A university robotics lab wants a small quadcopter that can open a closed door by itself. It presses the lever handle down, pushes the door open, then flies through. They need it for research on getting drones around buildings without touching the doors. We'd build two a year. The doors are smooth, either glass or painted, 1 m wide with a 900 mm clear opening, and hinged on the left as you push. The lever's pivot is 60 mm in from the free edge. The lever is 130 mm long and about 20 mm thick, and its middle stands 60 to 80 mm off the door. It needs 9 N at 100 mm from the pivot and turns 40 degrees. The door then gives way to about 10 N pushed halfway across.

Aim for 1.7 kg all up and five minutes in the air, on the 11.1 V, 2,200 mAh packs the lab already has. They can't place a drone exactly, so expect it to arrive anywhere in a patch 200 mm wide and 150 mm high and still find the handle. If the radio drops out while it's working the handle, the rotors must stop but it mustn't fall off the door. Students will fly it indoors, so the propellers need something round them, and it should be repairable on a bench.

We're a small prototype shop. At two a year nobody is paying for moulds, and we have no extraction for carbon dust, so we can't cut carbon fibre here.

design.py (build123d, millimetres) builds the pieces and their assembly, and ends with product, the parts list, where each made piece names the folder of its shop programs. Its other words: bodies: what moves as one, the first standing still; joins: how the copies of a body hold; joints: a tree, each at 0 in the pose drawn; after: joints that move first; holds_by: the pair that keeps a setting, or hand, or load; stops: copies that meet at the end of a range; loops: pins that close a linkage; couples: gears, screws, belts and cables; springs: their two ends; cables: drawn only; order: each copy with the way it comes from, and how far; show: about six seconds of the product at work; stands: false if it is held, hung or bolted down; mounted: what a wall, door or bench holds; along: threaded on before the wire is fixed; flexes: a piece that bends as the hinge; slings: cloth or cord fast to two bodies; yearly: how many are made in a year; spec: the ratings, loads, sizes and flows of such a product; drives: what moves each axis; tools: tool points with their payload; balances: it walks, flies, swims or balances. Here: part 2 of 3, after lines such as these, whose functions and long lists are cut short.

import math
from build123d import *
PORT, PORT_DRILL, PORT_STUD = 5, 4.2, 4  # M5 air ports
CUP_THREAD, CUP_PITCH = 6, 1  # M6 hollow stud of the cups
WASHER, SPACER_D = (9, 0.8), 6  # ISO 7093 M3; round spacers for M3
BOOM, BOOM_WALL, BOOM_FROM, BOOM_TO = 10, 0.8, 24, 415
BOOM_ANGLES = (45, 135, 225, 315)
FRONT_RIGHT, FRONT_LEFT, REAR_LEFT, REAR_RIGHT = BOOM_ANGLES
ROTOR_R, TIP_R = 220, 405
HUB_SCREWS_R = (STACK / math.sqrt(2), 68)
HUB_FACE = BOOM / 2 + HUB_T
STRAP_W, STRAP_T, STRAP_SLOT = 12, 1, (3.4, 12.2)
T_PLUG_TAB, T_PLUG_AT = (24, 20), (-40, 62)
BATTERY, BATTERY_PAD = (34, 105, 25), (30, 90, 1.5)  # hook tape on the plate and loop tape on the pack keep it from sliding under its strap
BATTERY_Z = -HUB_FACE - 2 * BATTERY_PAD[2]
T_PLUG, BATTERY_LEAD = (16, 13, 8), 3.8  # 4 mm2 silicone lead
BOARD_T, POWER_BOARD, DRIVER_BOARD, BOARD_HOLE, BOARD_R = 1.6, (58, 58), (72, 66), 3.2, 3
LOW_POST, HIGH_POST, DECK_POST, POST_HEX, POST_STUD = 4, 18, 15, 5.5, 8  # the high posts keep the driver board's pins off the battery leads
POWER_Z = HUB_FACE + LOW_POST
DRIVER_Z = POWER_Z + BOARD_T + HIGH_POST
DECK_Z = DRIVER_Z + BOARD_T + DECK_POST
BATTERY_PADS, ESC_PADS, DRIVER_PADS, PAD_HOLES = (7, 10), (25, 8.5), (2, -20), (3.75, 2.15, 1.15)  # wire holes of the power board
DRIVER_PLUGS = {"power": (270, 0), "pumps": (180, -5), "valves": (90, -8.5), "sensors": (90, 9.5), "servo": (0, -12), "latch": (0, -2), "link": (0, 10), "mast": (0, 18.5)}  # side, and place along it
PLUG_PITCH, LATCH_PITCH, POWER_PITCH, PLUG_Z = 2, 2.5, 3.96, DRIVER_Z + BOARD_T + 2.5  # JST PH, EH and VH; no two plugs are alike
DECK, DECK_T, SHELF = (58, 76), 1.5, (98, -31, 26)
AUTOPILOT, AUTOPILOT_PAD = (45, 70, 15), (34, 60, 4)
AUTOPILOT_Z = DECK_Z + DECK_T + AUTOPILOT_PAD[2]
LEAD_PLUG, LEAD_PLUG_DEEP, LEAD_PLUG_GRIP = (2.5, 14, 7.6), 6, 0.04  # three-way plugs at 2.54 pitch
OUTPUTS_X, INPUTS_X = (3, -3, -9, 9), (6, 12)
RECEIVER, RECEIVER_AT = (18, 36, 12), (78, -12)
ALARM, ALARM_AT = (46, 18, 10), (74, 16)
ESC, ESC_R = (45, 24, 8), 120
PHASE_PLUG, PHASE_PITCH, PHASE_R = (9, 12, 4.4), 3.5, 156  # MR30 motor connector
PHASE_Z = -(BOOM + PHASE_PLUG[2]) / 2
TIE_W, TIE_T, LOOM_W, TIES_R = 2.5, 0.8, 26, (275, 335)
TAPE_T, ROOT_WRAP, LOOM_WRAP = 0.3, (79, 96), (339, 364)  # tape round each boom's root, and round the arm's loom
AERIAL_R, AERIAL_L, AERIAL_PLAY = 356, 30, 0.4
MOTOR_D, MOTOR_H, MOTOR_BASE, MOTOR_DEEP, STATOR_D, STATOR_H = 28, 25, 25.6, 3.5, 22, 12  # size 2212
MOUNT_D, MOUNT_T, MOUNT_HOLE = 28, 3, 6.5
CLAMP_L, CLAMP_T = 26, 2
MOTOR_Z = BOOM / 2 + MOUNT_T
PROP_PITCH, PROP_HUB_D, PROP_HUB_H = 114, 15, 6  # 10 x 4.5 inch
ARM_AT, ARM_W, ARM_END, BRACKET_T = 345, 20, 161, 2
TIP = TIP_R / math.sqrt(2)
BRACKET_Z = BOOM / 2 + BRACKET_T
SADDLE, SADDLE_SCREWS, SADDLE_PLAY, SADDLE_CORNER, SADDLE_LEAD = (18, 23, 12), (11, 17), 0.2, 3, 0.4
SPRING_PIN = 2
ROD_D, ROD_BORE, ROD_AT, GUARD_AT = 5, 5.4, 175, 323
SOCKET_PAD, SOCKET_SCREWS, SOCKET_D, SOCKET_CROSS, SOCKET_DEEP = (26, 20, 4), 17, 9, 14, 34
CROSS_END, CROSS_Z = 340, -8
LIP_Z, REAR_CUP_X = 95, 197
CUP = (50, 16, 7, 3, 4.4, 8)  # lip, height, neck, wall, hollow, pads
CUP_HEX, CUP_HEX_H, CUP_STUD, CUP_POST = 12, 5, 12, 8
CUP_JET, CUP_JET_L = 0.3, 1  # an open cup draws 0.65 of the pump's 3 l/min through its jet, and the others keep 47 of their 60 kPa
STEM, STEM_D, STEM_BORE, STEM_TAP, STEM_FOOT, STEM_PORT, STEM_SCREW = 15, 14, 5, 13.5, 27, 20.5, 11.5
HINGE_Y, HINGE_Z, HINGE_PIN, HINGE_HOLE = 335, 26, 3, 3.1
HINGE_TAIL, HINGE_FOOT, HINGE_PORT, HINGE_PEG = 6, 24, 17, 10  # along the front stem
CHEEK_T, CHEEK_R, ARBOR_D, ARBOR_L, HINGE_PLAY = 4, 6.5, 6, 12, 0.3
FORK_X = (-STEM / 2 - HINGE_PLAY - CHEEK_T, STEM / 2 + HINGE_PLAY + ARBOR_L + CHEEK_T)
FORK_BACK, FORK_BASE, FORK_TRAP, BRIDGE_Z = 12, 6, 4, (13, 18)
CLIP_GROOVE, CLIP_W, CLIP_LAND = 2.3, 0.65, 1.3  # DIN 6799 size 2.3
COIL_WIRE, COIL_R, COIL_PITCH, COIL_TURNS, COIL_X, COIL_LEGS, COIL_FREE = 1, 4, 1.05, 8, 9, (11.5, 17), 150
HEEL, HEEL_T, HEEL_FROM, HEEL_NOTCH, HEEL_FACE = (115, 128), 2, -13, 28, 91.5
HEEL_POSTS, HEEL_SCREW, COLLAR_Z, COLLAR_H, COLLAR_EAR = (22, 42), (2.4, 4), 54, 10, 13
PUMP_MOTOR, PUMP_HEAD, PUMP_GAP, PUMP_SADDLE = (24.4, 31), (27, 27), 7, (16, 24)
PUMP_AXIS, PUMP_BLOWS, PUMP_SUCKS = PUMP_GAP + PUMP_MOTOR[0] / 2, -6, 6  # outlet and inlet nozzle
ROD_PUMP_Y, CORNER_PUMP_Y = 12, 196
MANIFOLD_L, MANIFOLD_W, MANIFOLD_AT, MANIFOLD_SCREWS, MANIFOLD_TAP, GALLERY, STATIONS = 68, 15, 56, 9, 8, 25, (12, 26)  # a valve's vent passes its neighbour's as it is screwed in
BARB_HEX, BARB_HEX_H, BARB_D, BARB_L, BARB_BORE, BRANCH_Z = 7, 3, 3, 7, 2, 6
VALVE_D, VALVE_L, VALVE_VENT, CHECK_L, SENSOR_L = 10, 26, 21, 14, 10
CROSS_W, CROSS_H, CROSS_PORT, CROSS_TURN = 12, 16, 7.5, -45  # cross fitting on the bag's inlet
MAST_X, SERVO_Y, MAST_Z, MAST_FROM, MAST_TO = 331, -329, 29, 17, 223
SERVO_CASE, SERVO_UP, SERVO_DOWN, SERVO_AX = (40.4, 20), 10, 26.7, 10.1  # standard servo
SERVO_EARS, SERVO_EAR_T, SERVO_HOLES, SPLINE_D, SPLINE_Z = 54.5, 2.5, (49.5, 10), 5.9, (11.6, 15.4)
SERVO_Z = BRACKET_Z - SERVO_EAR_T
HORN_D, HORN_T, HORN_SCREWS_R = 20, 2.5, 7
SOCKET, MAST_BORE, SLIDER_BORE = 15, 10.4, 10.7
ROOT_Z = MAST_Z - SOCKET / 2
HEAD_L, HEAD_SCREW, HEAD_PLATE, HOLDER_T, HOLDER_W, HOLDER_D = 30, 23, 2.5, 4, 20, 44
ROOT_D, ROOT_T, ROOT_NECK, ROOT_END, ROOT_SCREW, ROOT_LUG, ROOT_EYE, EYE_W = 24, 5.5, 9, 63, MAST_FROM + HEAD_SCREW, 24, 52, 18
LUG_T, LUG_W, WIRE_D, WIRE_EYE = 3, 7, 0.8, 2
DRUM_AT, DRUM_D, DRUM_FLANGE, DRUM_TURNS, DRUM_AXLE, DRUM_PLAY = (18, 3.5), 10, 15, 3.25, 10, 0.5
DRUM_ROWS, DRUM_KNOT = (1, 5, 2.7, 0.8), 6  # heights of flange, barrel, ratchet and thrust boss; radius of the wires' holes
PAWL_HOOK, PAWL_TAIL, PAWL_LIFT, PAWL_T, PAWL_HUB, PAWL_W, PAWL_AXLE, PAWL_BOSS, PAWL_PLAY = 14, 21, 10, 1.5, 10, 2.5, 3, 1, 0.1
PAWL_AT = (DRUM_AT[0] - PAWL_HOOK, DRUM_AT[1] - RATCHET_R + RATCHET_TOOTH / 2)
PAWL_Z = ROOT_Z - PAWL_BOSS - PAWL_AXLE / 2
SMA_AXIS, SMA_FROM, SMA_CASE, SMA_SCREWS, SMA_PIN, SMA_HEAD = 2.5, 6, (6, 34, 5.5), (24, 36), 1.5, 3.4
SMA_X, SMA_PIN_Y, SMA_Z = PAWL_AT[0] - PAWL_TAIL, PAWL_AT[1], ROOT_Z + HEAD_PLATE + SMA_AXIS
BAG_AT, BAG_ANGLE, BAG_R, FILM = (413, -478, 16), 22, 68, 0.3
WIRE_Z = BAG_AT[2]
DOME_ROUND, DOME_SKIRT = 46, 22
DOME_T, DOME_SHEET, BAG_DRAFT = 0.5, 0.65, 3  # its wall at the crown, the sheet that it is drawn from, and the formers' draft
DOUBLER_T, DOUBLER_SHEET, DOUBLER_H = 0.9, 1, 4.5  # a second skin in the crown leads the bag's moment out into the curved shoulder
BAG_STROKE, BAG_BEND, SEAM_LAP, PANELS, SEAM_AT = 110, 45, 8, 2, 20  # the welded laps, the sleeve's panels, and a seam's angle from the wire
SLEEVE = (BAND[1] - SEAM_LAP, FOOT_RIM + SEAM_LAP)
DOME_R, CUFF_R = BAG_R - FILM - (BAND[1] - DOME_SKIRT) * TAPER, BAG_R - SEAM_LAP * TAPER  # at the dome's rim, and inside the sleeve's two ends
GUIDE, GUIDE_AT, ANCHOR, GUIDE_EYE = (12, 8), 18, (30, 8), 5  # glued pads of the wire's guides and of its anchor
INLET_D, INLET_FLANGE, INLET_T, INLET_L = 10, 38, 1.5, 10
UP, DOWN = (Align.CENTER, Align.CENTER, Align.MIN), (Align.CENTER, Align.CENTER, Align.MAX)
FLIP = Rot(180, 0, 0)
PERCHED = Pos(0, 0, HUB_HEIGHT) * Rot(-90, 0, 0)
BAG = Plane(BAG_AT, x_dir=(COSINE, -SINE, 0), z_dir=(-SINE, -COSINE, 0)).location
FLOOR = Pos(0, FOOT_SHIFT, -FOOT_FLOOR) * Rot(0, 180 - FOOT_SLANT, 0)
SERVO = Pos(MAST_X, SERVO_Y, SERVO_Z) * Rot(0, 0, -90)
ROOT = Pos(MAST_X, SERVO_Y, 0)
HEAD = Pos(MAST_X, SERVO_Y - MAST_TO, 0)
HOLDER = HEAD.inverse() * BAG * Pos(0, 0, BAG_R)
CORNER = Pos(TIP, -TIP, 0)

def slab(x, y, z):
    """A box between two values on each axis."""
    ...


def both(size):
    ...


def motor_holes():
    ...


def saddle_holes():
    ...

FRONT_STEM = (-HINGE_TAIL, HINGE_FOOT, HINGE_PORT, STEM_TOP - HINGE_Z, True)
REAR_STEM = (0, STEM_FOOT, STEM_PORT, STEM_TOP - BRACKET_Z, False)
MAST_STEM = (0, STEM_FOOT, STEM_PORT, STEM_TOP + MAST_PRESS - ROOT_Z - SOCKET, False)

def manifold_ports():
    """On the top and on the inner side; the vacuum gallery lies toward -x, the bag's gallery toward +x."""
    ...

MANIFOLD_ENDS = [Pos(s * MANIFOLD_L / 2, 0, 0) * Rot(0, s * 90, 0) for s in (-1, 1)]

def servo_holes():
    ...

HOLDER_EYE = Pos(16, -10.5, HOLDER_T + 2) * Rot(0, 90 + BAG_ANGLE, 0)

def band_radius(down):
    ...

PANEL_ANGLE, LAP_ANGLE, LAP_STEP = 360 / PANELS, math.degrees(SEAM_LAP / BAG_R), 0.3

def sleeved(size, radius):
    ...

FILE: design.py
def phase_connector(male):
    """The plug's nose enters the socket; two cut corners on one side key it."""
    length, width, height = PHASE_PLUG
    less = 0 if male else LEAD_PLUG_GRIP
    with BuildPart(mode=Mode.PRIVATE) as nose:
        add(slab((-5, 0), both(width - 1.4 - less), both(height - 1.2 - less)))
        chamfer(nose.edges().filter_by(Axis.X).group_by(Axis.Y)[-1], 0.6)
    with BuildPart() as half:
        add(slab((0, length) if male else (-length, 0), both(width), both(height)))
        fillet(half.edges().filter_by(Axis.X), 0.8)
        add(nose.part, mode=Mode.ADD if male else Mode.SUBTRACT)
        with GridLocations(0, PHASE_PITCH, 1, 3):
            Cylinder(1.05, 2 * length, rotation=(0, 90, 0), mode=Mode.SUBTRACT)
    return half.part


def make_battery():
    return sleeved(BATTERY, 2.5)


def make_battery_strap():
    top, low = -BOOM / 2, BATTERY_Z - BATTERY[2]
    with BuildPart() as strap:
        with BuildSketch(Plane.XZ):
            with Locations((0, (top + low) / 2)):
                RectangleRounded(BATTERY[0] + 2 * STRAP_T, top - low + 2 * STRAP_T, 2)
                RectangleRounded(BATTERY[0], top - low, 1, mode=Mode.SUBTRACT)
        extrude(amount=STRAP_W / 2, both=True)
    return strap.part


def t_connector(male):
    with BuildPart() as plug:
        Box(*T_PLUG, align=(Align.MAX if male else Align.MIN, Align.CENTER, Align.MAX))
        with Locations(*[((-1 if male else 1) * x, s * T_PLUG[1] / 2, -T_PLUG[2] / 2) for x in (4, 8, 12) for s in (-1, 1)]):
            Cylinder(0.7, T_PLUG[2], mode=Mode.SUBTRACT)  # grip grooves
        for y, size in ((-3, (1.2, 4)), (2.5, (4, 1.2))):  # the blades stand as a T, which keys the plug
            with Locations((0, y, -T_PLUG[2] / 2)):
                Box(7, *size, align=(Align.MIN, Align.CENTER, Align.CENTER), mode=Mode.ADD if male else Mode.SUBTRACT)
    return plug.part


def make_battery_plug():
    """The bare blades are on the aircraft; the live pack carries the shrouded socket."""
    return t_connector(True)


def make_battery_socket():
    return t_connector(False)


LEAD_PLUGS = [Pos(x, -AUTOPILOT[1] / 2, AUTOPILOT[2] / 2) * Rot(0, 0, 180) for x in OUTPUTS_X] + [Pos(x, AUTOPILOT[1] / 2, AUTOPILOT[2] / 2) for x in INPUTS_X]


def make_lead_plug(less=0):
    with BuildPart() as plug:
        with Locations((0, LEAD_PLUG[1] / 2 - LEAD_PLUG_DEEP, 0)):
            Box(LEAD_PLUG[0] - less, LEAD_PLUG[1], LEAD_PLUG[2] - less)
        chamfer(plug.edges().filter_by(Axis.Y).group_by(Axis.Z)[-1], 0.6)  # key
    return plug.part


def make_autopilot():
    plug = make_lead_plug(LEAD_PLUG_GRIP)
    with BuildPart() as case:
        Box(*AUTOPILOT, align=UP)
        fillet(case.edges().filter_by(Axis.Z), 4)
        chamfer(case.edges().group_by(Axis.Z)[-1], 1)
        with Locations(*LEAD_PLUGS):
            add(plug, mode=Mode.SUBTRACT)
        with Locations((-AUTOPILOT[0] / 2, 0, 6)):
            Box(10, 8, 3, mode=Mode.SUBTRACT)  # USB socket
    return case.part


RECEIVER_PLUG = Pos(-RECEIVER[0] / 2, 0, RECEIVER[2] / 2) * Rot(0, 0, 90)


def make_receiver():
    case, plug = sleeved(RECEIVER, 1.5), make_lead_plug(LEAD_PLUG_GRIP)
    with BuildPart() as receiver:
        add(case)
        with Locations(RECEIVER_PLUG):
            add(plug, mode=Mode.SUBTRACT)
    return receiver.part


def make_battery_alarm():
    with BuildPart() as alarm:
        Box(*ALARM, align=UP)
        fillet(alarm.edges(), 2)
        with Locations((ALARM[0] / 2 - 9, 0, ALARM[2])):
            Cylinder(6, 3, align=UP)  # buzzer
            Hole(1, 3)
    return alarm.part


def make_pump_motor():
    with BuildPart() as motor:
        Cylinder(PUMP_MOTOR[0] / 2, PUMP_MOTOR[1], align=UP)
        fillet(motor.edges().group_by(Axis.Z)[0], 1)
        Cylinder(3.2, 1.5, align=DOWN)
        with Locations((-8, 0), (8, 0)):
            Box(0.5, 2.5, 3, align=DOWN)  # solder tags
    return motor.part


def make_pump_head():
    with BuildPart() as head:
        with Locations((0, 0, PUMP_MOTOR[1])):
            Cylinder(PUMP_HEAD[0] / 2, PUMP_HEAD[1], align=UP)
        chamfer(head.edges().filter_by(GeomType.CIRCLE), 1)
        with BuildSketch(*[Plane.XY.offset(PUMP_MOTOR[1] + z) for z in (13, 20)]):  # seams of crank case, diaphragm and valve plate
            Circle(PUMP_HEAD[0])
            Circle(PUMP_HEAD[0] / 2 - 0.4, mode=Mode.SUBTRACT)
        extrude(amount=0.6, mode=Mode.SUBTRACT)
        with Locations(*[(x, 0, PUMP_MOTOR[1] + PUMP_HEAD[1]) for x in (PUMP_BLOWS, PUMP_SUCKS)]):
            Cylinder(BARB_D / 2, BARB_L, align=UP)
            Cylinder(BARB_BORE / 2, BARB_L, align=UP, mode=Mode.SUBTRACT)
    return head.part


def air_fitting(body_d, body_l, tails, through=True):
    """An M5 stud and a hexagon, a round body up to body_l, and a barb for 4 x 2.5 hose at each place in tails."""
    with BuildPart() as fitting:
        with BuildSketch():
            RegularPolygon(BARB_HEX / 2, 6, major_radius=False)
        extrude(amount=BARB_HEX_H)
        Cylinder(PORT / 2, PORT_STUD, align=DOWN)
        if body_l > BARB_HEX_H:
            with Locations((0, 0, BARB_HEX_H)):
                Cylinder(body_d / 2, body_l - BARB_HEX_H, align=UP)
            chamfer(fitting.edges().group_by(Axis.Z)[-1], 0.5)
        for tail in tails:
            with Locations(tail):
                Cylinder(BARB_D / 2 - 0.2, BARB_L, align=UP)
                Cylinder(BARB_D / 2 - 0.2, 1, align=DOWN)
                with Locations((0, 0, BARB_L - 3)):
                    Cone(BARB_D / 2 + 0.2, BARB_D / 2 - 0.2, 3, align=UP)
        with Locations((0, 0, -PORT_STUD)):
            Cylinder(BARB_BORE / 2, PORT_STUD + (body_l - 1.5 if through else 2), align=UP, mode=Mode.SUBTRACT)
        for tail in tails:
            with Locations(tail * Pos(0, 0, -3)):
                Cylinder(BARB_BORE / 2 - 0.1, BARB_L + 3, align=UP, mode=Mode.SUBTRACT)
    return fitting.part


BRANCHES = [Pos(s * 3, 0, BRANCH_Z) * Rot(0, s * 90, 0) for s in (-1, 1)]


def make_hose_barb():
    return air_fitting(0, BARB_HEX_H, [Pos(0, 0, BARB_HEX_H)])


def make_hose_elbow():
    return air_fitting(6, BRANCH_Z + 3, BRANCHES[:1])


def make_hose_tee():
    return air_fitting(6, BRANCH_Z + 3, BRANCHES)


def make_check_valve():
    return air_fitting(8, CHECK_L, [Pos(0, 0, CHECK_L)])


def make_solenoid_valve():
    """Its third port, to the open air, is the stub on its side."""
    body = air_fitting(VALVE_D, VALVE_L, [Pos(0, 0, VALVE_L)])
    with BuildPart() as valve:
        add(body)
        with Locations(Pos(0, VALVE_D / 2 + 1.5, VALVE_VENT) * Rot(-90, 0, 0)):
            Cylinder(2, 2.5, align=DOWN)
            Hole(BARB_BORE / 2, 4)
    return valve.part


def make_port_plug():
    return air_fitting(0, BARB_HEX_H, [], False)


CROSS_PORTS = [Pos(0, 0, CROSS_H), *[Pos(s * CROSS_W / 2, 0, CROSS_PORT) * Rot(0, s * 90, 0) for s in (-1, 1)]]


def make_cross_fitting():
    with BuildPart() as cross:
        Box(CROSS_W, CROSS_W - 3, CROSS_H, align=UP)
        chamfer(cross.edges().filter_by(Axis.Z), 0.6)
        Cylinder(PORT / 2, PORT_STUD, align=DOWN)
        Hole(1.4)
        with Locations(*CROSS_PORTS):
            Hole(PORT / 2, PORT_STUD + 0.5)
            Hole(1.4, CROSS_W / 2)
    return cross.part


def make_relief_valve():
    return air_fitting(8, CHECK_L, [], False)


def make_pressure_sensor():
    return air_fitting(VALVE_D, SENSOR_L, [], False)


def make_cup_fitting():
    with BuildPart() as fitting:
        with BuildSketch():
            RegularPolygon(CUP_HEX / 2, 6, major_radius=False)
        extrude(amount=CUP_HEX_H)
        Cylinder(CUP_THREAD / 2, CUP_STUD, align=DOWN)
        chamfer(fitting.edges().group_by(Axis.Z)[0], 0.5)
        Cylinder(CUP_POST / 2, CUP_HEX_H + 6, align=UP)
        with Locations((0, 0, CUP_HEX_H + 3)):
            Cone(CUP_POST / 2 + 0.8, CUP_POST / 2, 2.5, align=UP)  # barb that keeps the cup on
        Hole(CUP_JET / 2)
        with Locations((0, 0, CUP_JET_L - CUP_STUD)):
            Cylinder(1.5, 3 * CUP_STUD, align=UP, mode=Mode.SUBTRACT)
    return fitting.part


def make_suction_cup():
    d, height, neck, wall, hollow, pads = CUP
    lip, bore = CUP_HEX_H + height, CUP_POST / 2
    with BuildPart() as cup:
        with BuildSketch(Plane.XZ):
            Polygon((bore, CUP_HEX_H), (bore + wall, CUP_HEX_H), (bore + wall, CUP_HEX_H + 0.8 * neck), (0.36 * d + 0.5, lip - hollow - 0.7 * wall),
                    (d / 2, lip - wall / 4), (d / 2, lip), (0.33 * d, lip - hollow), (bore, lip - hollow), align=None)
        revolve(axis=Axis.Z)
        with Locations((0, 0, CUP_HEX_H + 3)):
            Cone(bore + 0.8, bore, 2.5, align=UP, mode=Mode.SUBTRACT)
        with Locations((0, 0, lip - 0.8 * hollow)), PolarLocations(d / 4, pads):
            Box(0.14 * d, 0.04 * d, 0.6 * hollow)
    return cup.part


def make_servo_case():
    mid = SERVO_AX - SERVO_CASE[0] / 2
    with BuildPart() as case:
        with Locations((mid, 0, -SERVO_DOWN)):
            Box(*SERVO_CASE, SERVO_UP + SERVO_DOWN, align=UP)
        fillet(case.edges().filter_by(Axis.Z), 1)
        with BuildSketch(Plane.XY.offset(5), Plane.XY.offset(-17.5)):  # seams between lid, middle and floor
            with Locations((mid, 0)):
                Rectangle(SERVO_CASE[0] + 1, SERVO_CASE[1] + 1)
                Rectangle(SERVO_CASE[0] - 0.5, SERVO_CASE[1] - 0.5, mode=Mode.SUBTRACT)
        extrude(amount=0.25, mode=Mode.SUBTRACT)
        with BuildSketch():
            with Locations((mid, 0)):
                RectangleRounded(SERVO_EARS, SERVO_CASE[1], 1.6)
                with GridLocations(*SERVO_HOLES, 2, 2):
                    Circle(1.8, mode=Mode.SUBTRACT)
        extrude(amount=SERVO_EAR_T)
        Cylinder(6.5, SPLINE_Z[0], align=UP)
        with Locations((-8, 0)):
            Cylinder(5, SPLINE_Z[0], align=UP)
        with Locations((0, 0, SPLINE_Z[0])):
            Hole(SPLINE_D / 2 + 0.05, 8)
    return case.part


def servo_spline():
    with BuildSketch(mode=Mode.PRIVATE) as spline:
        Circle(SPLINE_D / 2)
        with PolarLocations(SPLINE_D / 2, 25):
            Rectangle(0.6, 0.3, mode=Mode.SUBTRACT)
    return spline.sketch


def make_servo_output():
    spline = servo_spline()
    with BuildPart() as output:
        with Locations((0, 0, SPLINE_Z[0] + 0.4)):
            Cylinder(SPLINE_D / 2, 8.3, align=DOWN)
        with BuildSketch(Plane.XY.offset(SPLINE_Z[0])):
            add(spline)
        extrude(amount=SPLINE_Z[1] - SPLINE_Z[0])
        with Locations((0, 0, SPLINE_Z[1])):
            Hole(1.5, 6)
    return output.part


def make_servo_horn():
    spline, top = servo_spline(), ROOT_Z - SERVO_Z
    with BuildPart() as horn:
        with Locations((0, 0, top)):
            Cylinder(HORN_D / 2, HORN_T, align=DOWN)
            Cylinder(4.4, top - SPLINE_Z[0] - 0.5, align=DOWN)
        with BuildSketch():
            add(spline)
        extrude(amount=SPLINE_Z[1], mode=Mode.SUBTRACT)
        Hole(1.6)
        with PolarLocations(HORN_SCREWS_R, 4, 45):
            Hole(1.5)
    return horn.part


def make_sma_case():
    with BuildPart() as case:
        add(slab(both(SMA_CASE[0]), (0, SMA_CASE[1]), (-SMA_CASE[2], 0)))
        with Locations(Pos(0, 0, -SMA_AXIS) * Rot(90, 0, 0)):
            Hole(0.85, 15)
        with Locations(*[(0, y - SMA_FROM, 0) for y in SMA_SCREWS]):
            Hole(1, 4.5)
    return case.part


def make_sma_rod():
    with BuildPart() as rod:
        Box(SMA_HEAD, SMA_HEAD, SMA_HEAD)
        with Locations(Rot(-90, 0, 0)):
            Cylinder(0.8, SMA_FROM - SMA_PIN_Y + 11, align=UP)
        Cylinder(SMA_PIN / 2, SMA_Z - PAWL_Z + PAWL_AXLE / 2, align=DOWN)
    return rod.part


def cable_tie(shapes, head):
    """Drawn round the hull of the shapes; its head sits at the place given."""
    with BuildPart() as tie:
        with BuildSketch() as loop:
            inside = make_hull([e for shape in shapes for e in shape.edges()])
            offset(amount=TIE_T)
            with Locations(head):
                Rectangle(4.5, 3.5, align=(Align.CENTER, Align.MIN))
            add(inside, mode=Mode.SUBTRACT)
        extrude(amount=TIE_W / 2, both=True)
    return tie.part


def disc(d, x=0, y=0):
    return Wire.make_circle(d / 2, Plane((x, y, 0)))


def rect(w, h, x=0, y=0):
    return Wire.make_rect(w, h, Plane((x, y, 0)))


def make_controller_tie():
    corners = [disc(5, x, y) for x in both(ESC[1] - 5) for y in (2.5 - BOOM / 2 - ESC[2], 0)]
    return cable_tie([rect(BOOM, BOOM), *corners], (0, BOOM / 2))


def make_loom_tie():
    return cable_tie([rect(BOOM, BOOM), *[disc(BOOM - 0.2, x) for x in both(LOOM_W - BOOM)]], (0, BOOM / 2))


def make_boom_tie():
    return cable_tie([rect(BOOM, BOOM), disc(3, BOOM / 2 + 1.5)], (0, BOOM / 2))


def make_rod_tie():
    return cable_tie([disc(ROD_D), disc(4.6, 0, 4.9)], (0, 7.2))


def make_rod_pump_tie():
    return cable_tie([disc(ROD_D), rect(PUMP_SADDLE[0], 2, 0, 1), disc(PUMP_MOTOR[0], 0, PUMP_AXIS)], (0, PUMP_AXIS + PUMP_MOTOR[0] / 2))


def make_corner_pump_tie():
    return cable_tie([rect(ARM_W, BRACKET_T, 0, -BRACKET_T / 2), disc(PUMP_MOTOR[0], 0, PUMP_AXIS)], (0, PUMP_AXIS + PUMP_MOTOR[0] / 2))


def tape_wrap(shapes, span):
    """Wound round the hull of the shapes."""
    with BuildPart() as wrap:
        with BuildSketch():
            inside = make_hull([e for shape in shapes for e in shape.edges()])
            offset(amount=TAPE_T)
            add(inside, mode=Mode.SUBTRACT)
        extrude(amount=span[1] - span[0])
    return wrap.part


def make_root_wrap():
    return tape_wrap([rect(BOOM, BOOM)], ROOT_WRAP)


def make_loom_wrap():
    return tape_wrap([rect(BOOM, BOOM), *[disc(BOOM - 2, x, -0.5) for x in both(BOOM + 2)]], LOOM_WRAP)


# ---------------------------------------------------------------- fasteners

CAP_HEADS = {2: (3.8, 2, 1.5), 3: (5.5, 3, 2.5), 4: (7, 4, 3)}  # ISO 4762: head, height, key


def cap_screw(d, length):
    head, height, key = CAP_HEADS[d]
    with BuildPart() as screw:
        Cylinder(head / 2, height, align=UP)
        Cylinder(d / 2, length, align=DOWN)
        chamfer(screw.edges().group_by(Axis.Z)[0] + screw.edges().group_by(Axis.Z)[-1], d / 10)
        with BuildSketch(Plane.XY.offset(height)):
            RegularPolygon(key / 2, 6, major_radius=False)
        extrude(amount=-0.55 * height, mode=Mode.SUBTRACT)
    return screw.part


def make_heel_screw():
    with BuildPart() as screw:
        Cylinder(1.1, 9.5, align=DOWN)
        Cone(1.1, 1.95, 0.85, align=DOWN)
        Box(2.2, 0.5, 1.2, mode=Mode.SUBTRACT)
        Box(0.5, 2.2, 1.2, mode=Mode.SUBTRACT)
    return screw.part


def hexagon(flats, height, bore):
    with BuildPart() as nut:
        with BuildSketch():
            RegularPolygon(flats / 2, 6, major_radius=False)
            Circle(bore / 2, mode=Mode.SUBTRACT)
        extrude(amount=height)
    return nut.part


def make_lock_nut():
    body = hexagon(5.5, 2.4, 3)
    with BuildPart() as nut:
        add(body)
        Cylinder(2.6, 4, align=UP)
        fillet(nut.edges().group_by(Axis.Z)[-1], 0.5)
        Hole(1.5)
    return nut.part


def make_deck_post():
    with BuildPart() as post:
        with BuildSketch():
            RegularPolygon(POST_HEX / 2, 6, major_radius=False)
        extrude(amount=DECK_POST)
        Cylinder(1.5, POST_STUD, align=DOWN)
        with Locations((0, 0, DECK_POST)):
            Hole(1.5, 7)
    return post.part


def spring_pin(length):
    with BuildPart() as pin:
        Cylinder(SPRING_PIN / 2, length, align=UP)
        chamfer(pin.edges().filter_by(GeomType.CIRCLE), 0.15)
        Hole(0.6)
        add(slab((0, SPRING_PIN), both(0.2), (0, length)), mode=Mode.SUBTRACT)
    return pin.part


def make_circlip():
    with BuildPart() as clip:
        with BuildSketch():
            Circle(3)
            Circle(CLIP_GROOVE / 2, mode=Mode.SUBTRACT)
            Polygon((0, -0.97), (1.2, -0.97), (3, -1.6), (3, 1.6), (1.2, 0.97), (0, 0.97), align=None, mode=Mode.SUBTRACT)
        extrude(amount=0.6)
    return clip.part


# ---------------------------------------------------------------- places, in the aircraft's axes

def on_boom(angle, r, side=0, z=0):
    return Rot(0, 0, angle) * Pos(r, side, z)


def on_booms(r, side=0, z=0):
    return [on_boom(angle, r, side, z) for angle in BOOM_ANGLES]


def rod_ends(*angles):
    return [Rot(0, 0, angle) * Pos(x, ARM_AT, 0) for angle in angles for x in (-ROD_AT, ROD_AT)]


def at_screws(sockets, z):
    return [socket * Pos(x, 0, z) for socket in sockets for x in both(SOCKET_SCREWS)]


TO_X, TO_Y, ACROSS = Rot(0, 90, 0), Rot(-90, 0, 0), Plane.YZ.location
STACK_R = HUB_SCREWS_R[0]
MOTORS = on_booms(ROTOR_R, 0, MOTOR_Z)
SADDLE_Z = BOOM / 2 - SADDLE[2]
SOCKET_Z = BOOM / 2 - SOCKET_PAD[2]
CROSS_SOCKETS, SKID_SOCKETS = rod_ends(90, 270), rod_ends(0, 180)
HINGES = [Pos(x, HINGE_Y, HINGE_Z) for x in (-ROD_AT, ROD_AT)]
REAR_STEMS = [Pos(x, -ARM_AT, BRACKET_Z) * Rot(0, 0, -90) for x in (-REAR_CUP_X, REAR_CUP_X)]
HEAD_STEM = HEAD * Pos(0, HEAD_SCREW, ROOT_Z + SOCKET) * Rot(0, 0, -90)
CUPS = [at * Pos(0, 0, FRONT_STEM[3]) for at in HINGES] + [at * Pos(0, 0, REAR_STEM[3]) for at in REAR_STEMS] + [HEAD_STEM * Pos(0, 0, MAST_STEM[3])]
STEM_SIDE = Pos(-STEM / 2, 0, 0) * Rot(0, -90, 0)
FRONT_PORTS = [at * Pos(0, 0, HINGE_PORT) * STEM_SIDE for at in HINGES]
REAR_PORTS = [at * Pos(0, 0, STEM_PORT) * STEM_SIDE * Rot(0, 0, 90) for at in REAR_STEMS]
HEAD_PORT = HEAD_STEM * Pos(0, 0, STEM_PORT) * STEM_SIDE
RADIO = Pos(*RECEIVER_AT, DECK_Z - RECEIVER[2])
COLLAR = Pos(ROD_AT, HINGE_Y, COLLAR_Z)
PUMP_BACKS = [Plane((-GUARD_AT, ROD_PUMP_Y, 0), (0, 0, -1), (0, 1, 0)).location, Plane((-ARM_AT, CORNER_PUMP_Y, BOOM / 2), (1, 0, 0), (0, 1, 0)).location]
PUMPS = [at * Pos(0, PUMP_AXIS, 0) for at in PUMP_BACKS]
PUMP_SEATS = [at * Pos(0, 0, PUMP_MOTOR[1] / 2) for at in PUMP_BACKS]
MANIFOLD = on_boom(FRONT_LEFT, TIP_R, -MANIFOLD_AT, BRACKET_Z + MANIFOLD_W / 2) * Rot(0, 0, 90)
TOP_PORT, SIDE_PORT = ({x: MANIFOLD * at for x, at in ports.items()} for ports in manifold_ports())
INNER, OUTER = STATIONS
CHECK, CUP_TEE, BAG_OUTLET = TOP_PORT[-INNER], TOP_PORT[-OUTER] * Rot(0, 0, 90), TOP_PORT[INNER] * Rot(0, 0, -120)
VALVES = [SIDE_PORT[x] * Rot(0, 0, 180) for x in (-OUTER, -INNER, INNER, OUTER)]  # release, rear, fold, fill
FOLD_VALVE, FILL_VALVE = VALVES[2:]
CUP_SENSOR, GALLERY_PLUG = (MANIFOLD * end for end in MANIFOLD_ENDS)
INLET = BAG * Pos(0, 0, BAG_R - DOME_T - DOUBLER_T)
INLET_CROSS = INLET * Pos(0, 0, INLET_L) * Rot(0, 0, CROSS_TURN)
INLET_ELBOW = INLET_CROSS * CROSS_PORTS[0] * Rot(0, 0, -90 - CROSS_TURN)
BAG_SENSOR, RELIEF = (INLET_CROSS * port for port in CROSS_PORTS[1:])
BAG_FLOOR = BAG * FLOOR
TABS = [BAG * Pos(r, 0, -down) for r, down in ((band_radius(GUIDE_AT), GUIDE_AT), (CUFF_R + FILM, SLEEVE[0]), (CUFF_R, SLEEVE[1]))]
T_CONNECTOR = Pos(*T_PLUG_AT, -HUB_FACE) * Rot(0, 0, 180)
AXLES = [HEAD * Pos(*DRUM_AT, ROOT_Z - DRUM_AXLE), HEAD * Pos(*PAWL_AT, PAWL_Z - PAWL_AXLE / 2)]
DRUM, PAWL = AXLES[0] * Pos(0, 0, DRUM_PLAY / 2), HEAD * Pos(*PAWL_AT, PAWL_Z)
SMA_ROD = HEAD * Pos(SMA_X, SMA_PIN_Y, SMA_Z)
SLIDER = HEAD * Pos(0, HEAD_L, 0)
ROD_TIES = {90: (110, -60, -130), 0: (-70, 70), 180: (-90, 90)}  # side of the guard, places along it
HOSE_AT, ESC_Z = GUARD_AT - 4.9, -BOOM / 2 - ESC[2] / 2

# Each piece's copies by their job
PLACES = {
    "Bottom plate": {"hub": [Pos(0, 0, -HUB_FACE)]},
    "Top plate": {"hub": [Pos(0, 0, BOOM / 2)]},
    "Boom": {"frame": on_booms(0)},
    "Boom filler": {"frame": on_booms(BOOM_FROM)},
    "Motor mount": {"motor": on_booms(ROTOR_R, 0, BOOM / 2)},
    "Motor clamp": {"motor": on_booms(ROTOR_R, 0, -BOOM / 2 - CLAMP_T)},
    "Motor base": {"motor": MOTORS},
    "Motor stator": {"motor": MOTORS},
    "Motor bearing": {"motor": [at * Pos(0, 0, z) for at in MOTORS for z in (0, MOTOR_H - 6)]},
    "Motor bell": {"motor": MOTORS[::2]},
    "Left-hand motor bell": {"motor": MOTORS[1::2]},
    "Propeller CCW": {"rotor": [at * Pos(0, 0, MOTOR_H) for at in MOTORS[::2]]},
    "Propeller CW": {"rotor": [at * Pos(0, 0, MOTOR_H) for at in MOTORS[1::2]]},
    "Spinner": {"rotor": [at * Pos(0, 0, MOTOR_H + PROP_HUB_H) for at in MOTORS[::2]]},
    "Left-hand spinner": {"rotor": [at * Pos(0, 0, MOTOR_H + PROP_HUB_H) for at in MOTORS[1::2]]},
    "Speed controller": {"boom": on_booms(ESC_R, 0, -BOOM / 2)},
    "Motor socket": {"boom": on_booms(PHASE_R, 0, PHASE_Z)},
    "Motor plug": {"boom": on_booms(PHASE_R, 0, PHASE_Z)},
    "Controller tie": {"boom": [at * ACROSS for at in on_booms(ESC_R + 5)]},
    "Loom tie": {"boom": [on_boom(angle, r) * ACROSS for angle in (FRONT_LEFT, REAR_RIGHT) for r in TIES_R]},
    "Boom tie": {"boom": [on_boom(angle, r) * Rot(0, 0, 180) * ACROSS for angle, r in ((FRONT_RIGHT, TIES_R[0]), (FRONT_RIGHT, TIES_R[1]), (REAR_LEFT, TIES_R[1]))]},
    "Root wrap": {"boom": [at * ACROSS for at in on_booms(ROOT_WRAP[0])]},
    "Loom wrap": {"boom": [on_boom(REAR_RIGHT, LOOM_WRAP[0]) * ACROSS]},
    "Aerial holder": {"boom": [on_boom(FRONT_RIGHT, AERIAL_R)]},
    "Corner bracket": {"frame": [Pos(0, 0, BRACKET_Z - BRACKET_T / 2) * turn * Pos(TIP, TIP, 0) for turn in (Rot(0, 0, 0), Rot(0, 180, 0), Rot(0, 0, 180), FLIP)]},
    "Tip saddle": {"frame": on_booms(TIP_R, 0, BOOM / 2)},
    "Saddle pin": {"frame": on_booms(TIP_R, 0, SADDLE_Z)},
    "Cross socket": {"frame": CROSS_SOCKETS},
    "Skid socket": {"frame": SKID_SOCKETS},
    "Guard rod": {"frame": [Rot(0, 0, angle) * Pos(0, GUARD_AT, 0) for angle in (0, 90, 180, 270)]},
    "Cross rod": {"frame": [Pos(0, y, CROSS_Z) for y in (-ROD_AT, ROD_AT)]},
    "Skid": {"frame": [Pos(x, 0, 0) for x in (-ROD_AT, ROD_AT)]},
    "Rod tie": {"rod": [Rot(0, 0, angle) * Pos(x, GUARD_AT, 0) * Rot(90, 0, 0) * ACROSS for angle, spots in ROD_TIES.items() for x in spots]},
    "Hinge fork": {"hinge": HINGES},
    "Hinge pin": {"hinge": [at * Pos(FORK_X[0] - HINGE_PLAY - CLIP_W - CLIP_LAND, 0, 0) * TO_X for at in HINGES]},
    "Circlip": {"hinge": [at * Pos(x, 0, 0) * TO_X for at in HINGES for x in (FORK_X[0] - HINGE_PLAY - CLIP_W + 0.02, FORK_X[1] + HINGE_PLAY + 0.02)]},
    "Hinge spring": {"hinge": [at * Pos(COIL_X, 0, 0) * ACROSS for at in HINGES]},
    "Spring peg": {"hinge": [at * Pos(-STEM / 2, 0, HINGE_PEG) * TO_X for at in HINGES]},
    "Front stem": {"hinge": HINGES},
    "Rear stem": {"frame": REAR_STEMS},
    "Mast stem": {"mast": [HEAD_STEM]},
    "Cup fitting": {"front": CUPS[:2], "rear": CUPS[2:4]},
    "Suction cup": {"front": CUPS[:2], "rear": CUPS[2:4]},
    "Mast cup fitting": {"mast": CUPS[4:]},
    "Mast cup": {"mast": CUPS[4:]},
    "Heel bracket": {"heel": [COLLAR]},
    "Heel plate": {"heel": [Pos(ROD_AT, HINGE_Y, HEEL_FACE - HEEL_T)]},
    "Heel screw": {"heel": [Pos(ROD_AT + s * HEEL_POSTS[0], HINGE_Y + HEEL_POSTS[1], HEEL_FACE - 0.05) for s in (-1, 1)]},
    "Pump saddle": {"pump": PUMP_SEATS},
    "Pump motor": {"pump": PUMPS},
    "Pump head": {"pump": PUMPS},
    "Rod pump tie": {"pump": PUMP_SEATS[:1]},
    "Corner pump tie": {"pump": PUMP_SEATS[1:]},
    "Manifold": {"air": [MANIFOLD]},
    "Vacuum check valve": {"air": [CHECK]},
    "Solenoid valve": {"air": VALVES[:3]},
    "Fill valve": {"air": [FILL_VALVE]},
    "Mast valve": {"mast": [HEAD_PORT]},
    "Port plug": {"air": [GALLERY_PLUG]},
    "Pressure sensor": {"air": [CUP_SENSOR]},
    "Cross fitting": {"mast": [INLET_CROSS]},
    "Relief valve": {"mast": [RELIEF]},
    "Bag sensor": {"mast": [BAG_SENSOR]},
    "Hose barb": {"front": FRONT_PORTS},
    "Hose tee": {"rear": REAR_PORTS, "air": [CUP_TEE]},
    "Hose elbow": {"mast": [INLET_ELBOW], "air": [BAG_OUTLET]},
    "Battery pad": {"hub": [Pos(0, 0, BATTERY_Z + BATTERY_PAD[2])]},
    "Loop pad": {"hub": [Pos(0, 0, BATTERY_Z)]},
    "Battery": {"hub": [Pos(0, 0, BATTERY_Z - BATTERY[2])]},
    "Battery strap": {"hub": [Pos(0, 0, 0)]},
    "Battery socket": {"hub": [T_CONNECTOR]},
    "Battery plug": {"hub": [T_CONNECTOR]},
    "Low post": {"stack": on_booms(STACK_R, 0, HUB_FACE)},
    "High post": {"stack": on_booms(STACK_R, 0, POWER_Z + BOARD_T)},
    "Deck post": {"stack": on_booms(STACK_R, 0, DRIVER_Z + BOARD_T)},
    "Power board": {"stack": [Pos(0, 0, POWER_Z)]},
    "Driver board": {"stack": [Pos(0, 0, DRIVER_Z)]},
    "Deck": {"stack": [Pos(0, 0, DECK_Z)]},
    "Autopilot pad": {"stack": [Pos(0, 0, DECK_Z + DECK_T)]},
    "Autopilot": {"stack": [Pos(0, 0, AUTOPILOT_Z)]},

    "Lead plug": {"outputs": [Pos(0, 0, AUTOPILOT_Z) * at for at in LEAD_PLUGS[:4]], "inputs": [Pos(0, 0, AUTOPILOT_Z) * at for at in LEAD_PLUGS[4:]],
                  "radio": [RADIO * RECEIVER_PLUG]},
    "Receiver": {"stack": [RADIO]},
    "Battery alarm": {"stack": [Pos(*ALARM_AT, DECK_Z) * FLIP]},
    "Arm brace": {"frame": [CORNER * Pos(0, 0, BRACKET_Z)]},
    "Servo case": {"servo": [SERVO]},
    "Servo output": {"mast": [SERVO]},
    "Servo horn": {"mast": [SERVO]},
    "Mast root": {"mast": [ROOT]},
    "Mast": {"mast": [ROOT * Pos(0, 0, MAST_Z) * Rot(0, 0, -90)]},
    "Mast filler": {"mast": [ROOT * Pos(0, -MAST_FROM, MAST_Z) * Rot(0, 90, 0) * Rot(0, 0, -90), HEAD * Pos(0, 0, MAST_Z) * Rot(0, 0, 90)]},
    "Mast head": {"mast": [HEAD]},
    "Wire slider": {"slider": [SLIDER]},
    "Return spring": {"mast": [SLIDER * Pos(0, LUG_T, WIRE_Z) * TO_Y]},
    "Pawl": {"pawl": [PAWL * Pos(0, 0, -PAWL_T / 2)]},
    "Wire drum": {"drum": [DRUM]},
    "Drum axle": {"mast": AXLES[:1]},
    "Pawl axle": {"mast": AXLES[1:]},
    "Large washer": {"mast": [at * FLIP for at in AXLES]},
    "SMA case": {"mast": [HEAD * Pos(SMA_X, SMA_FROM, ROOT_Z + HEAD_PLATE) * Rot(0, 180, 0)]},
    "SMA rod": {"rod": [SMA_ROD]},
    "Bias spring": {"mast": [SMA_ROD * Pos(0, SMA_HEAD / 2, 0) * TO_Y]},
    "Bag inlet": {"mast": [INLET]},
    "Inlet nut": {"mast": [BAG * Pos(0, 0, BAG_R + HOLDER_T)]},
    "Bag dome": {"mast": [BAG]},
    "Dome doubler": {"mast": [BAG]},
    "Bag sleeve": {"bag": [BAG * Rot(0, 0, SEAM_AT + (k - 0.5) * PANEL_ANGLE) for k in range(PANELS)]},
    "Bag band": {"mast": [BAG]},
    "Bag foot": {"tip": [BAG]},
    "Bag tip": {"tip": [BAG_FLOOR]},
    "Wire guide": {"mast": TABS[:1], "bag": TABS[1:2]},
    "Wire anchor": {"tip": TABS[2:]},
    "Screw M2x6": {"mast": [HEAD * Pos(SMA_X, y, ROOT_Z) * FLIP for y in SMA_SCREWS]},
    "Screw M3x6": {"motor": [at * Pos(*xy, -MOUNT_T) * FLIP for at in MOTORS for xy in motor_holes()[2:]],
                   "horn": [ROOT * Pos(0, 0, ROOT_Z)]},
    "Screw M3x8": {"deck": on_booms(STACK_R, 0, DECK_Z + DECK_T),
                   "root": [ROOT * at * Pos(0, 0, ROOT_Z + ROOT_T) for at in PolarLocations(HORN_SCREWS_R, 4, 45).local_locations],
                   "manifold": [MANIFOLD * Pos(x, 0, -MANIFOLD_W / 2 - BRACKET_T) * FLIP for x in both(MANIFOLD_SCREWS)]},
    "Screw M3x10": {"servo": [Pos(*xy, SERVO_Z) * FLIP for xy in servo_holes()]},
    "Screw M3x12": {"socket": [at * FLIP for at in at_screws(CROSS_SOCKETS + SKID_SOCKETS, SOCKET_Z)],
                    "heel": [COLLAR * Pos(4, -COLLAR_EAR, COLLAR_H / 2) * TO_X],
                    "mast": [AXLES[1] * Pos(0, 0, -WASHER[1]) * FLIP]},
    "Screw M3x18": {"motor": [at * Pos(*xy, -MOUNT_T - BOOM - CLAMP_T) * FLIP for at in MOTORS for xy in motor_holes()[:2]],
                    "hub": [at * FLIP for at in on_booms(HUB_SCREWS_R[1], 0, -HUB_FACE)],
                    "mast": [AXLES[0] * Pos(0, 0, -WASHER[1]) * FLIP]},
    "Screw M3x20": {"saddle": [at * Pos(*xy) * FLIP for at in on_booms(TIP_R, 0, SADDLE_Z) for xy in saddle_holes()],
                    "root": [ROOT * Pos(-SOCKET / 2, -ROOT_SCREW, MAST_Z) * Rot(0, -90, 0)]},
    "Screw M3x25": {"stack": [at * FLIP for at in on_booms(STACK_R, 0, -HUB_FACE)]},
    "Screw M4x12": {"rear": [at * Pos(0, 0, -BRACKET_T) * FLIP for at in REAR_STEMS]},
    "Screw M4x25": {"mast": [HEAD * Pos(0, HEAD_SCREW, ROOT_Z) * FLIP]},
    "Lock nut M3": {"hub": on_booms(HUB_SCREWS_R[1], 0, HUB_FACE),
                    "saddle": [on_boom(angle, TIP_R, 0, BRACKET_Z + BRACKET_T * (angle == REAR_RIGHT)) * Pos(*xy) for angle in BOOM_ANGLES for xy in saddle_holes()],
                    "socket": at_screws(CROSS_SOCKETS[:3] + SKID_SOCKETS[2:], BRACKET_Z) + at_screws(CROSS_SOCKETS[3:], BRACKET_Z + BRACKET_T),
                    "fork": at_screws(SKID_SOCKETS[:2], BRACKET_Z + FORK_BASE - FORK_TRAP),
                    "servo": [Pos(*xy, BRACKET_Z + BRACKET_T) for xy in servo_holes()],
                    "heel": [COLLAR * Pos(-4, -COLLAR_EAR, COLLAR_H / 2) * Rot(0, -90, 0)],
                    "root": [ROOT * Pos(SOCKET / 2, -ROOT_SCREW, MAST_Z) * TO_X],
                    "mast": [HEAD * Pos(*spot, ROOT_Z + HEAD_PLATE) for spot in (DRUM_AT, PAWL_AT)]},
}


def placed(piece, shape):
    return [PERCHED * at * shape for spots in PLACES[piece].values() for at in spots]


def named(piece, *jobs):
    """The names of a piece's copies, or of those with these jobs."""
    every = [job for job, spots in PLACES[piece].items() for _ in spots]
    return [f"{piece}-{k + 1}" for k, job in enumerate(every) if not jobs or job in jobs]


def point(place):
    """A place in the aircraft's axes, as it lies on the door."""
    return [round(v, 3) for v in (PERCHED * (place if isinstance(place, Location) else Pos(place))).position]


def way(*direction):
    """A direction in the aircraft's axes, or a place's own z, as it lies on the door."""
    x, y, z = Plane(direction[0]).z_dir if len(direction) == 1 else Vector(direction).normalized()
    return [round(x, 5), round(z, 5), round(-y, 5)]


# ---------------------------------------------------------------- leads, hoses and the restraint wire

RED, BLACK, WHITE_LEAD, BROWN, HOSE, LINE = "red plastic", "black plastic", "white plastic", "#7a4a2c plastic", "#d8d6ce plastic", "#e8e4d8 plastic"
HOSE_D, HOSE_LANE, HOSE_Z = 4, BOOM / 2 + 2.2, -1.5
EYE_Y, EYE_Z = SERVO_Y - ROOT_EYE, ROOT_Z + SOCKET + 3


def lead(d, finish, *path):
    """Straight runs between corners, each bent to a little over three diameters. A name in the path is the body that carries what follows."""
    body, corners = "frame", []
    for item in path:
        if isinstance(item, str):
            body = item
        else:
            corners.append((body, item.position if isinstance(item, Location) else Vector(item)))
    runs = [b[1] - a[1] for a, b in zip(corners, corners[1:])]
    wanted = [0, *[3.3 * d * math.tan(math.radians(a.get_angle(b)) / 2) for a, b in zip(runs, runs[1:])], 0]
    share = [min(1, 0.98 * run.length / max(a + b, 0.01)) for run, a, b in zip(runs, wanted, wanted[1:])]
    through = [[corners[0][0], point(corners[0][1]), way(*runs[0])]]
    for k, (body, corner) in enumerate(corners[1:-1]):
        reach = wanted[k + 1] * min(share[k:k + 2])
        sides = ((runs[k], -reach), (runs[k + 1], reach)) if reach > 0.2 else ((runs[k], 0),)
        through += [[body, point(corner + run.normalized() * step), way(*run)] for run, step in sides]
    return {"d": d, "finish": finish, "through": [*through, [corners[-1][0], point(corners[-1][1]), way(*runs[-1])]]}


def boom(angle, *spots):
    return [on_boom(angle, *spot) for spot in spots]


def off(port, *distances):
    """Places out along a port's axis."""
    return [port * Pos(0, 0, distance) for distance in distances]


def driver_plug(name, across, out, deep=1):
    """From a plug at the driver board's edge, straight out."""
    side, along = DRIVER_PLUGS[name]
    edge = DRIVER_BOARD[side % 180 // 90] / 2
    return [Rot(0, 0, side) * Pos(edge + step, along + across, PLUG_Z) for step in (-deep, out)]


def autopilot_plug(x, side, out):
    return [(x, side * (AUTOPILOT[1] / 2 + LEAD_PLUG[1] - LEAD_PLUG_DEEP + step), AUTOPILOT_Z + AUTOPILOT[2] / 2) for step in (out, 0)]


def rotor_leads(angle, output):
    inner, outer = ESC_R - ESC[0] / 2, ESC_R + ESC[0] / 2
    pad_r, pad_side = (ESC_PADS[0] + ESC_PADS[1]) / math.sqrt(2), (ESC_PADS[0] - ESC_PADS[1]) / math.sqrt(2)
    leads = [lead(2.4, finish, *boom(angle, (inner, s * 9, ESC_Z), (inner - 4, s * 9, ESC_Z), (inner - 16, s * pad_side, 0), (pad_r, s * pad_side, 0), (pad_r, s * pad_side, POWER_Z)))
             for s, finish in ((1, RED), (-1, BLACK))]
    notch = on_boom(angle, ROTOR_R, 0, MOTOR_Z + MOTOR_DEEP / 2) * Rot(0, 0, 45)
    leads += [lead(2, finish, *boom(angle, (outer, -PHASE_PITCH * k, PHASE_Z), (outer + 27 - 0.6 * k, -PHASE_PITCH * k, PHASE_Z), (ROTOR_R - 34 - 0.6 * k, -14 - 2.6 * k, PHASE_Z)), notch * Pos(-26, -2.4 * k, 0), notch * Pos(-8.8, -2.1 * k, 0))
              for k, finish in ((-1, RED), (0, BLACK), (1, BLACK))]
    s = 1 if angle in (FRONT_RIGHT, REAR_LEFT) else -1
    rise, plug = autopilot_plug(output, -1, 5.5)
    turn = (output, abs(output) + 15 * math.sqrt(2), 3) if angle < 180 else (math.copysign(-rise[1] - 15 * math.sqrt(2), output), rise[1], 3)
    return [*leads, lead(1.6, WHITE_LEAD, *boom(angle, (inner, s * 5.5, ESC_Z - 2.5), (inner - 5, s * 5.5, ESC_Z - 2.5), (inner - 9, s * 15, ESC_Z - 2.5), (inner - 22, s * 15, 3)), turn, (*rise[:2], 3), rise, plug)]


def supply_leads():
    x, y, z, low, top = *T_PLUG_AT, -HUB_FACE - T_PLUG[2] / 2, BATTERY_Z - BATTERY[2] / 2, POWER_Z + BOARD_T
    aft, leads = -BATTERY[1] / 2, []
    for s, finish in ((1, RED), (-1, BLACK)):
        pad, feed = (s * BATTERY_PADS[0], BATTERY_PADS[1]), (s * DRIVER_PADS[0], DRIVER_PADS[1])
        plug = driver_plug("power", s * POWER_PITCH / 2, 8, 8)
        leads += [
            lead(BATTERY_LEAD, finish, (-3 * s, aft, low), (-3 * s, aft - 17 + 3 * s, low), (-72, aft - 17 + 3 * s, low), (-135 + 5 * s, -15, low), (x - 42, y - 4 - 3 * s, low - 2), (x - 22, y - 3 * s, z), (x - T_PLUG[0], y - 3 * s, z)),
            lead(BATTERY_LEAD, finish, (x + T_PLUG[0], y - 3 * s, z), (pad[0], y - 3 * s, z), (pad[0], y + 29, z), (pad[0], y + 29, top + 11.8), (*pad, top + 11.8), (*pad, top)),
            lead(1.6, finish, (*feed, top), (*feed, top + 6), plug[1] * Pos(0, 0, top + 6 - PLUG_Z), *plug[::-1])]
    shelf = DECK_Z - ALARM[2] / 2
    for k, finish in enumerate((RED, WHITE_LEAD, WHITE_LEAD, BLACK)):  # the balance lead
        side = 66 + 1.3 * k
        leads.append(lead(1, finish, (12 - 1.3 * k, aft, low), (12 - 1.3 * k, aft - 8 - 1.6 * k, low), (50 + 0.5 * k, aft - 8 - 1.6 * k, low), (side, -44 - 0.5 * k, low), (side, 34, low), (side, 34, shelf), (side, ALARM_AT[1] + ALARM[1] / 2, shelf)))
    return leads


def radio_leads():
    x, y, z = *RECEIVER_AT, DECK_Z - RECEIVER[2] / 2
    plug = x - RECEIVER[0] / 2 - LEAD_PLUG[1] + LEAD_PLUG_DEEP
    link, radio = (autopilot_plug(at, 1, out) for at, out in zip(INPUTS_X, (13, 7)))
    return [
        *[lead(1, finish, *[Pos(0, 0, step) * Pos(spot) for spot in ((plug, y, z), (plug - 4, y, z), (38, y, radio[0][2]), (32, y, radio[0][2]), (32, *radio[0][1:]), *radio)])
          for step, finish in ((2.54, WHITE_LEAD), (0, RED), (-2.54, BLACK))],
        lead(1.6, BLACK, *driver_plug("link", 0, 10), (46, 44, PLUG_Z), (32, *link[0][1:]), *link),
        lead(1, WHITE_LEAD, (x + RECEIVER[0] / 2, 0, z), (SHELF[0] + 5, 0, z), (SHELF[0] + 5, 0, 12),
             *boom(FRONT_RIGHT, (100, -25, 3), (112, -6, 0), (AERIAL_R - 17, -6, 0), (AERIAL_R - 10, -11, 0), (AERIAL_R, -11, 0), (AERIAL_R, -95, 0)))]


def air_leads():
    """Up the front left boom to the pumps, the valves and the cups' sensor."""
    leads = []
    for k, finish in enumerate((BLACK, RED) * 2):
        pump, side, z = PUMPS[k // 2], 11.3 - 1.3 * (k // 2), 0.6 - 1.4 * (k % 2)
        tag = pump * Pos(8 - 16 * (k % 2), 0, -3)
        run = ([(-300, 235, z), (-300, 130, 10 + z), (-305, -20 - 2 * k, 10 + z), (-333, -20 - 2 * k, 10 + z), tag * Pos(0, 0, -14)] if k < 2 else
               [(-300, 245, z - 6), (-312, 184, -24 + z), tag * Pos(0, 0, -9)])
        leads.append(lead(1.2, finish, *driver_plug("pumps", (1.5 - k) * PLUG_PITCH, 12 - 1.5 * k),
                          *boom(FRONT_LEFT, (66, 20 - 2 * k, 11 + z), (90, side, 11 + z), (112, side, z), (362 + 3 * (k // 2), side, z)), *run, tag))
    for k, finish in enumerate((RED, BLACK) * 3):
        z, pin = 1.1 * k - 3.1, VALVES[k // 2] * Pos(0, 0, 9 + 3 * (k % 2))
        r, side = TIP_R - MANIFOLD_W / 2 - 9 - 3 * (k % 2), -MANIFOLD_AT + (-OUTER, -INNER, INNER)[k // 2]
        leads.append(lead(1, finish, *driver_plug("valves", (k - 2.5) * PLUG_PITCH, 17 - 1.3 * k), (-18, 50 - 1.3 * k, PLUG_Z - 4),
                          *boom(FRONT_LEFT, (74, -5.6, 14 + z), (88, -5.6, 14 + z), (110, -5.6, z), (r, -5.6, z), (r, side, z)), Pos(0, 0, -VALVE_D / 2) * pin))
    for k, finish in enumerate((RED, BLACK)):  # the fill valve hangs on the fold valve's pair
        fold, fill = (valve * Pos(0, 0, 9 + 3 * k) for valve in (FOLD_VALVE, FILL_VALVE))
        leads.append(lead(1, finish, *[Pos(0, 0, up + VALVE_D / 2) * pin for pin, up in ((fold, 0), (fold, 6), (fill, 6), (fill, 0))]))
    side, high = -MANIFOLD_AT - MANIFOLD_L / 2 - 6, BRACKET_Z + MANIFOLD_W / 2
    return [*leads, lead(1.6, BROWN, *driver_plug("sensors", -2 * PLUG_PITCH, 28),
                         *boom(FRONT_LEFT, (80, -12, 12.5), (108, -7.2, 0.5), (356, -7.2, 0.5), (368, side, 0.5), (386, side, high), (TIP_R - VALVE_D / 2, side, high)))]


def arm_leads():
    """Down the rear right boom to the servo, and over its axis to the latch, the mast cup's valve and the bag's sensor."""
    exit_z, case = SERVO_Z - SERVO_DOWN + 4.5, HEAD * Pos(SMA_X, SMA_FROM + SMA_CASE[1], SMA_Z)
    leads = [lead(1.8, BROWN, *driver_plug("servo", 0, 9), *boom(REAR_RIGHT, (68, 14, 11), (88, 7.4, 11), (110, 7.4, -1), (368, 7.4, -1), (386, 7.4, exit_z)),
                  (MAST_X - 19, SERVO_Y + 9, exit_z), (MAST_X - 19, SERVO_Y - 24, exit_z), (MAST_X, SERVO_Y - 24, exit_z), (MAST_X, SERVO_Y - SERVO_AX, exit_z))]
    for s, finish in ((1, RED), (-1, BLACK)):
        z, high, pin = 2 + 0.55 * s, EYE_Z + 0.55 * s, HEAD_PORT * Pos(0, 0, 10.5 - 1.5 * s)
        leads.append(lead(1, finish, *driver_plug("latch", s * LATCH_PITCH / 2, 16 + s),
                          *boom(REAR_RIGHT, (72, 17, 14 + z), (88, 5.6, 13 + z), (110, 5.6, z), (376 - s, 5.6, z), (392 - s, 5.6, high - 6)), (MAST_X - 9.5, SERVO_Y + 22, high),
                          "mast", (MAST_X - 7.2, EYE_Y + 20, high), (MAST_X - 7.2, EYE_Y - 9, high), (MAST_X + SMA_X, EYE_Y - 40, high), case * Pos(s, 22, 0), case * Pos(s, 0, 0)))
        z -= 2.2
        leads.append(lead(1, finish, *driver_plug("mast", s * PLUG_PITCH / 2, 7 + s), (50 + s, 6, 22 + z),
                          *boom(REAR_RIGHT, (72, 17, 14 + z), (88, 5.6, 13 + z), (110, 5.6, z), (379.5 - s, 5.6, z), (395 - s, 5.6, high - 8.5)), (MAST_X - 7.5, SERVO_Y + 22, high - 2.5),
                          "mast", (MAST_X - 5.7, EYE_Y + 20, high), (MAST_X - 5.7, EYE_Y - 9, high), Pos(-12 - s, 45, 0) * pin, Pos(-12 - s, 0, 0) * pin, Pos(-VALVE_D / 2, 0, 0) * pin))
    top = ROOT_Z + SOCKET
    return [*leads, lead(1.6, BROWN, *driver_plug("sensors", PLUG_PITCH, 36), (18, 66, PLUG_Z), (56, 38, 20), (60, -16, 22),
                         *boom(REAR_RIGHT, (88, 7.4, 13.2), (110, 7.4, 0.9), (376, 7.4, 0.9), (393, 8, EYE_Z - 6)), (MAST_X - 4, SERVO_Y + 24, EYE_Z),
                         "mast", (MAST_X + 6.8, SERVO_Y - 10, EYE_Z), (MAST_X + 6.8, EYE_Y - 9, EYE_Z), (MAST_X + 9.5, EYE_Y - 40, top), (MAST_X + 9.5, EYE_Y - 152, top), *off(BAG_SENSOR, SENSOR_L + 14, SENSOR_L))]


def hoses():
    blows, sucks, vacuum = (pump * Pos(x, 0, PUMP_MOTOR[1] + PUMP_HEAD[1]) for pump, x in ((PUMPS[0], PUMP_BLOWS), (PUMPS[0], PUMP_SUCKS), (PUMPS[1], PUMP_SUCKS)))
    rear, fold, fill, mast = (valve * Pos(0, 0, VALVE_L) for valve in (*VALVES[1:], HEAD_PORT))
    front, left, right = ([tee * branch for branch in BRANCHES] for tee in (CUP_TEE, *REAR_PORTS))
    barbs = [port * Pos(0, 0, BARB_HEX_H) for port in FRONT_PORTS]
    on, over, high = 2, EYE_Z + 11, BRACKET_Z + MANIFOLD_W / 2  # how near a hose is pushed to its barb's root; its height over the servo's axis, and at the valves
    return [lead(HOSE_D, HOSE, *path) for path in (
        # the bag: its pump's outlet to the fill valve, its inlet to the fold valve; gallery, booms, mast, bag
        (*off(blows, on, 50), *boom(FRONT_LEFT, (350.5, 120, high)), *off(fill, 21, on)),
        (*off(sucks, on, 36), (-334, 134, 4), *boom(FRONT_LEFT, (345.5, 115, high)), *off(fold, 26, on)),
        (*off(BAG_OUTLET * BRANCHES[0], on, 24), *boom(FRONT_LEFT, (372, HOSE_LANE, 17), (356, HOSE_LANE, HOSE_Z)), *boom(REAR_RIGHT, (370, -HOSE_LANE, HOSE_Z), (392, -HOSE_LANE, 36)),
         (MAST_X + 6, SERVO_Y + 25, over + 6), "mast", (MAST_X + 2.8, EYE_Y + 34, over), (MAST_X + 2.8, EYE_Y + 12, EYE_Z), (MAST_X + 2.8, EYE_Y - 60, EYE_Z), (MAST_X + 15, EYE_Y - 134, over),
         *off(INLET_ELBOW * BRANCHES[0], 29, on)),
        # the cups: their pump's inlet, check valve, gallery; gallery, front cups; rear valve, rear cups, mast valve
        (*off(vacuum, on, 24), (-300, 272, -14), (-285, 262, 14), (-262, 300, 70), *off(CHECK, CHECK_L + 31, CHECK_L + on)),
        (*off(front[0], on, 22), (-243, 362, 62), (-222, 345, 62), "front cups", *off(barbs[0], 23, on)),
        (*off(front[1], on, 36), (-165, 309, 14), (-125, HOSE_AT, 0), (95, HOSE_AT, 0), (118, 312, 30), "front cups", *off(barbs[1], 29, on)),
        (*off(rear, on, 31), *boom(FRONT_LEFT, (340.5, 55, high - 3)), (-308, 170, 10), (-HOSE_AT, 135, 0), (-HOSE_AT, 75, 0), (1.5 - HOSE_AT, 28, 0), (-HOSE_AT, -25, 0),
         (-HOSE_AT, -140, 0), (-306, -178, 9), (-272, -258, 9), *off(left[0], 39, on)),
        (*off(left[1], on, 32), (-130, -HOSE_AT, 0), (130, -HOSE_AT, 0), *off(right[0], 32, on)),
        (*off(right[1], on, 40), (MAST_X - 32, SERVO_Y + 10, over), (MAST_X - 2, SERVO_Y + 6, over), "mast", (MAST_X - 2, EYE_Y + 32, over), (MAST_X - 2, EYE_Y + 12, EYE_Z), (MAST_X - 2, EYE_Y - 30, EYE_Z),
         *off(mast, 30, on)))]


def restraint_wires():
    """Braided line: one length from the anchor through the guides and over the dome to the drum, one from the drum along the mast to the slider."""
    eyes, over = [at * Pos(GUIDE_EYE, 0, 0) for at in TABS], BAG_R - DOME_ROUND
    shoulder = [BAG * Pos(over - 3.5, side, over) * Rot(0, tilt, 0) * Pos(0, 0, DOME_ROUND + 1.4) for tilt, side in ((72, -3), (58, -5), (44, -7), (30, -9))]
    low, high, pitch = DRUM_ROWS[0] + WIRE_D / 2, DRUM_ROWS[0] + DRUM_ROWS[1] - WIRE_D / 2, WIRE_D / 360

    def wound(angle, z, hand):
        return DRUM * Rot(0, 0, angle) * Pos((DRUM_D + WIRE_D) / 2, 0, z) * Rot(90 * hand, 0, 0)

    def wire(path, turns):
        run = lead(WIRE_D, LINE, *path, "mast", turns[0])
        return {**run, "through": [*run["through"], *[["drum", point(at), way(at)] for at in turns[1:]]]}

    return [wire(("bag tip", eyes[2] * Pos(0, 0, -ANCHOR[1]), "bag", eyes[1] * Pos(0, 0, -GUIDE[1] / 2), "mast", eyes[0], *shoulder, *off(HEAD * HOLDER * HOLDER_EYE, 2, -2)),
                 [wound(90 + back, high - pitch * back, 1) for back in (180, 90, 0)]),
            wire(("slider", SLIDER * Pos(0, LUG_T, WIRE_Z), "mast", HEAD * Pos(0.2, HEAD_L - LUG_T - 0.4, WIRE_Z)),
                 [wound(90 - back, low + pitch * back, -1) for back in (1324, *range(1260, -1, -90))])]


CABLES = [*supply_leads(), *[one for angle, output in zip(BOOM_ANGLES, OUTPUTS_X) for one in rotor_leads(angle, output)], *radio_leads(), *air_leads(), *arm_leads(), *hoses(), *restraint_wires()]

# ---------------------------------------------------------------- order of assembly

ABOVE, BELOW = way(0, 0, 1), way(0, 0, -1)


def put(copies, side, travel=30):
    return {"put": copies, "from": side, "travel": travel}


def each(piece, job, travel=20, lift=Pos()):
    """One step for each copy, which comes in along its own z."""
    return [put([name], way(at * lift), travel) for name, at in zip(named(piece, job), PLACES[piece][job])]
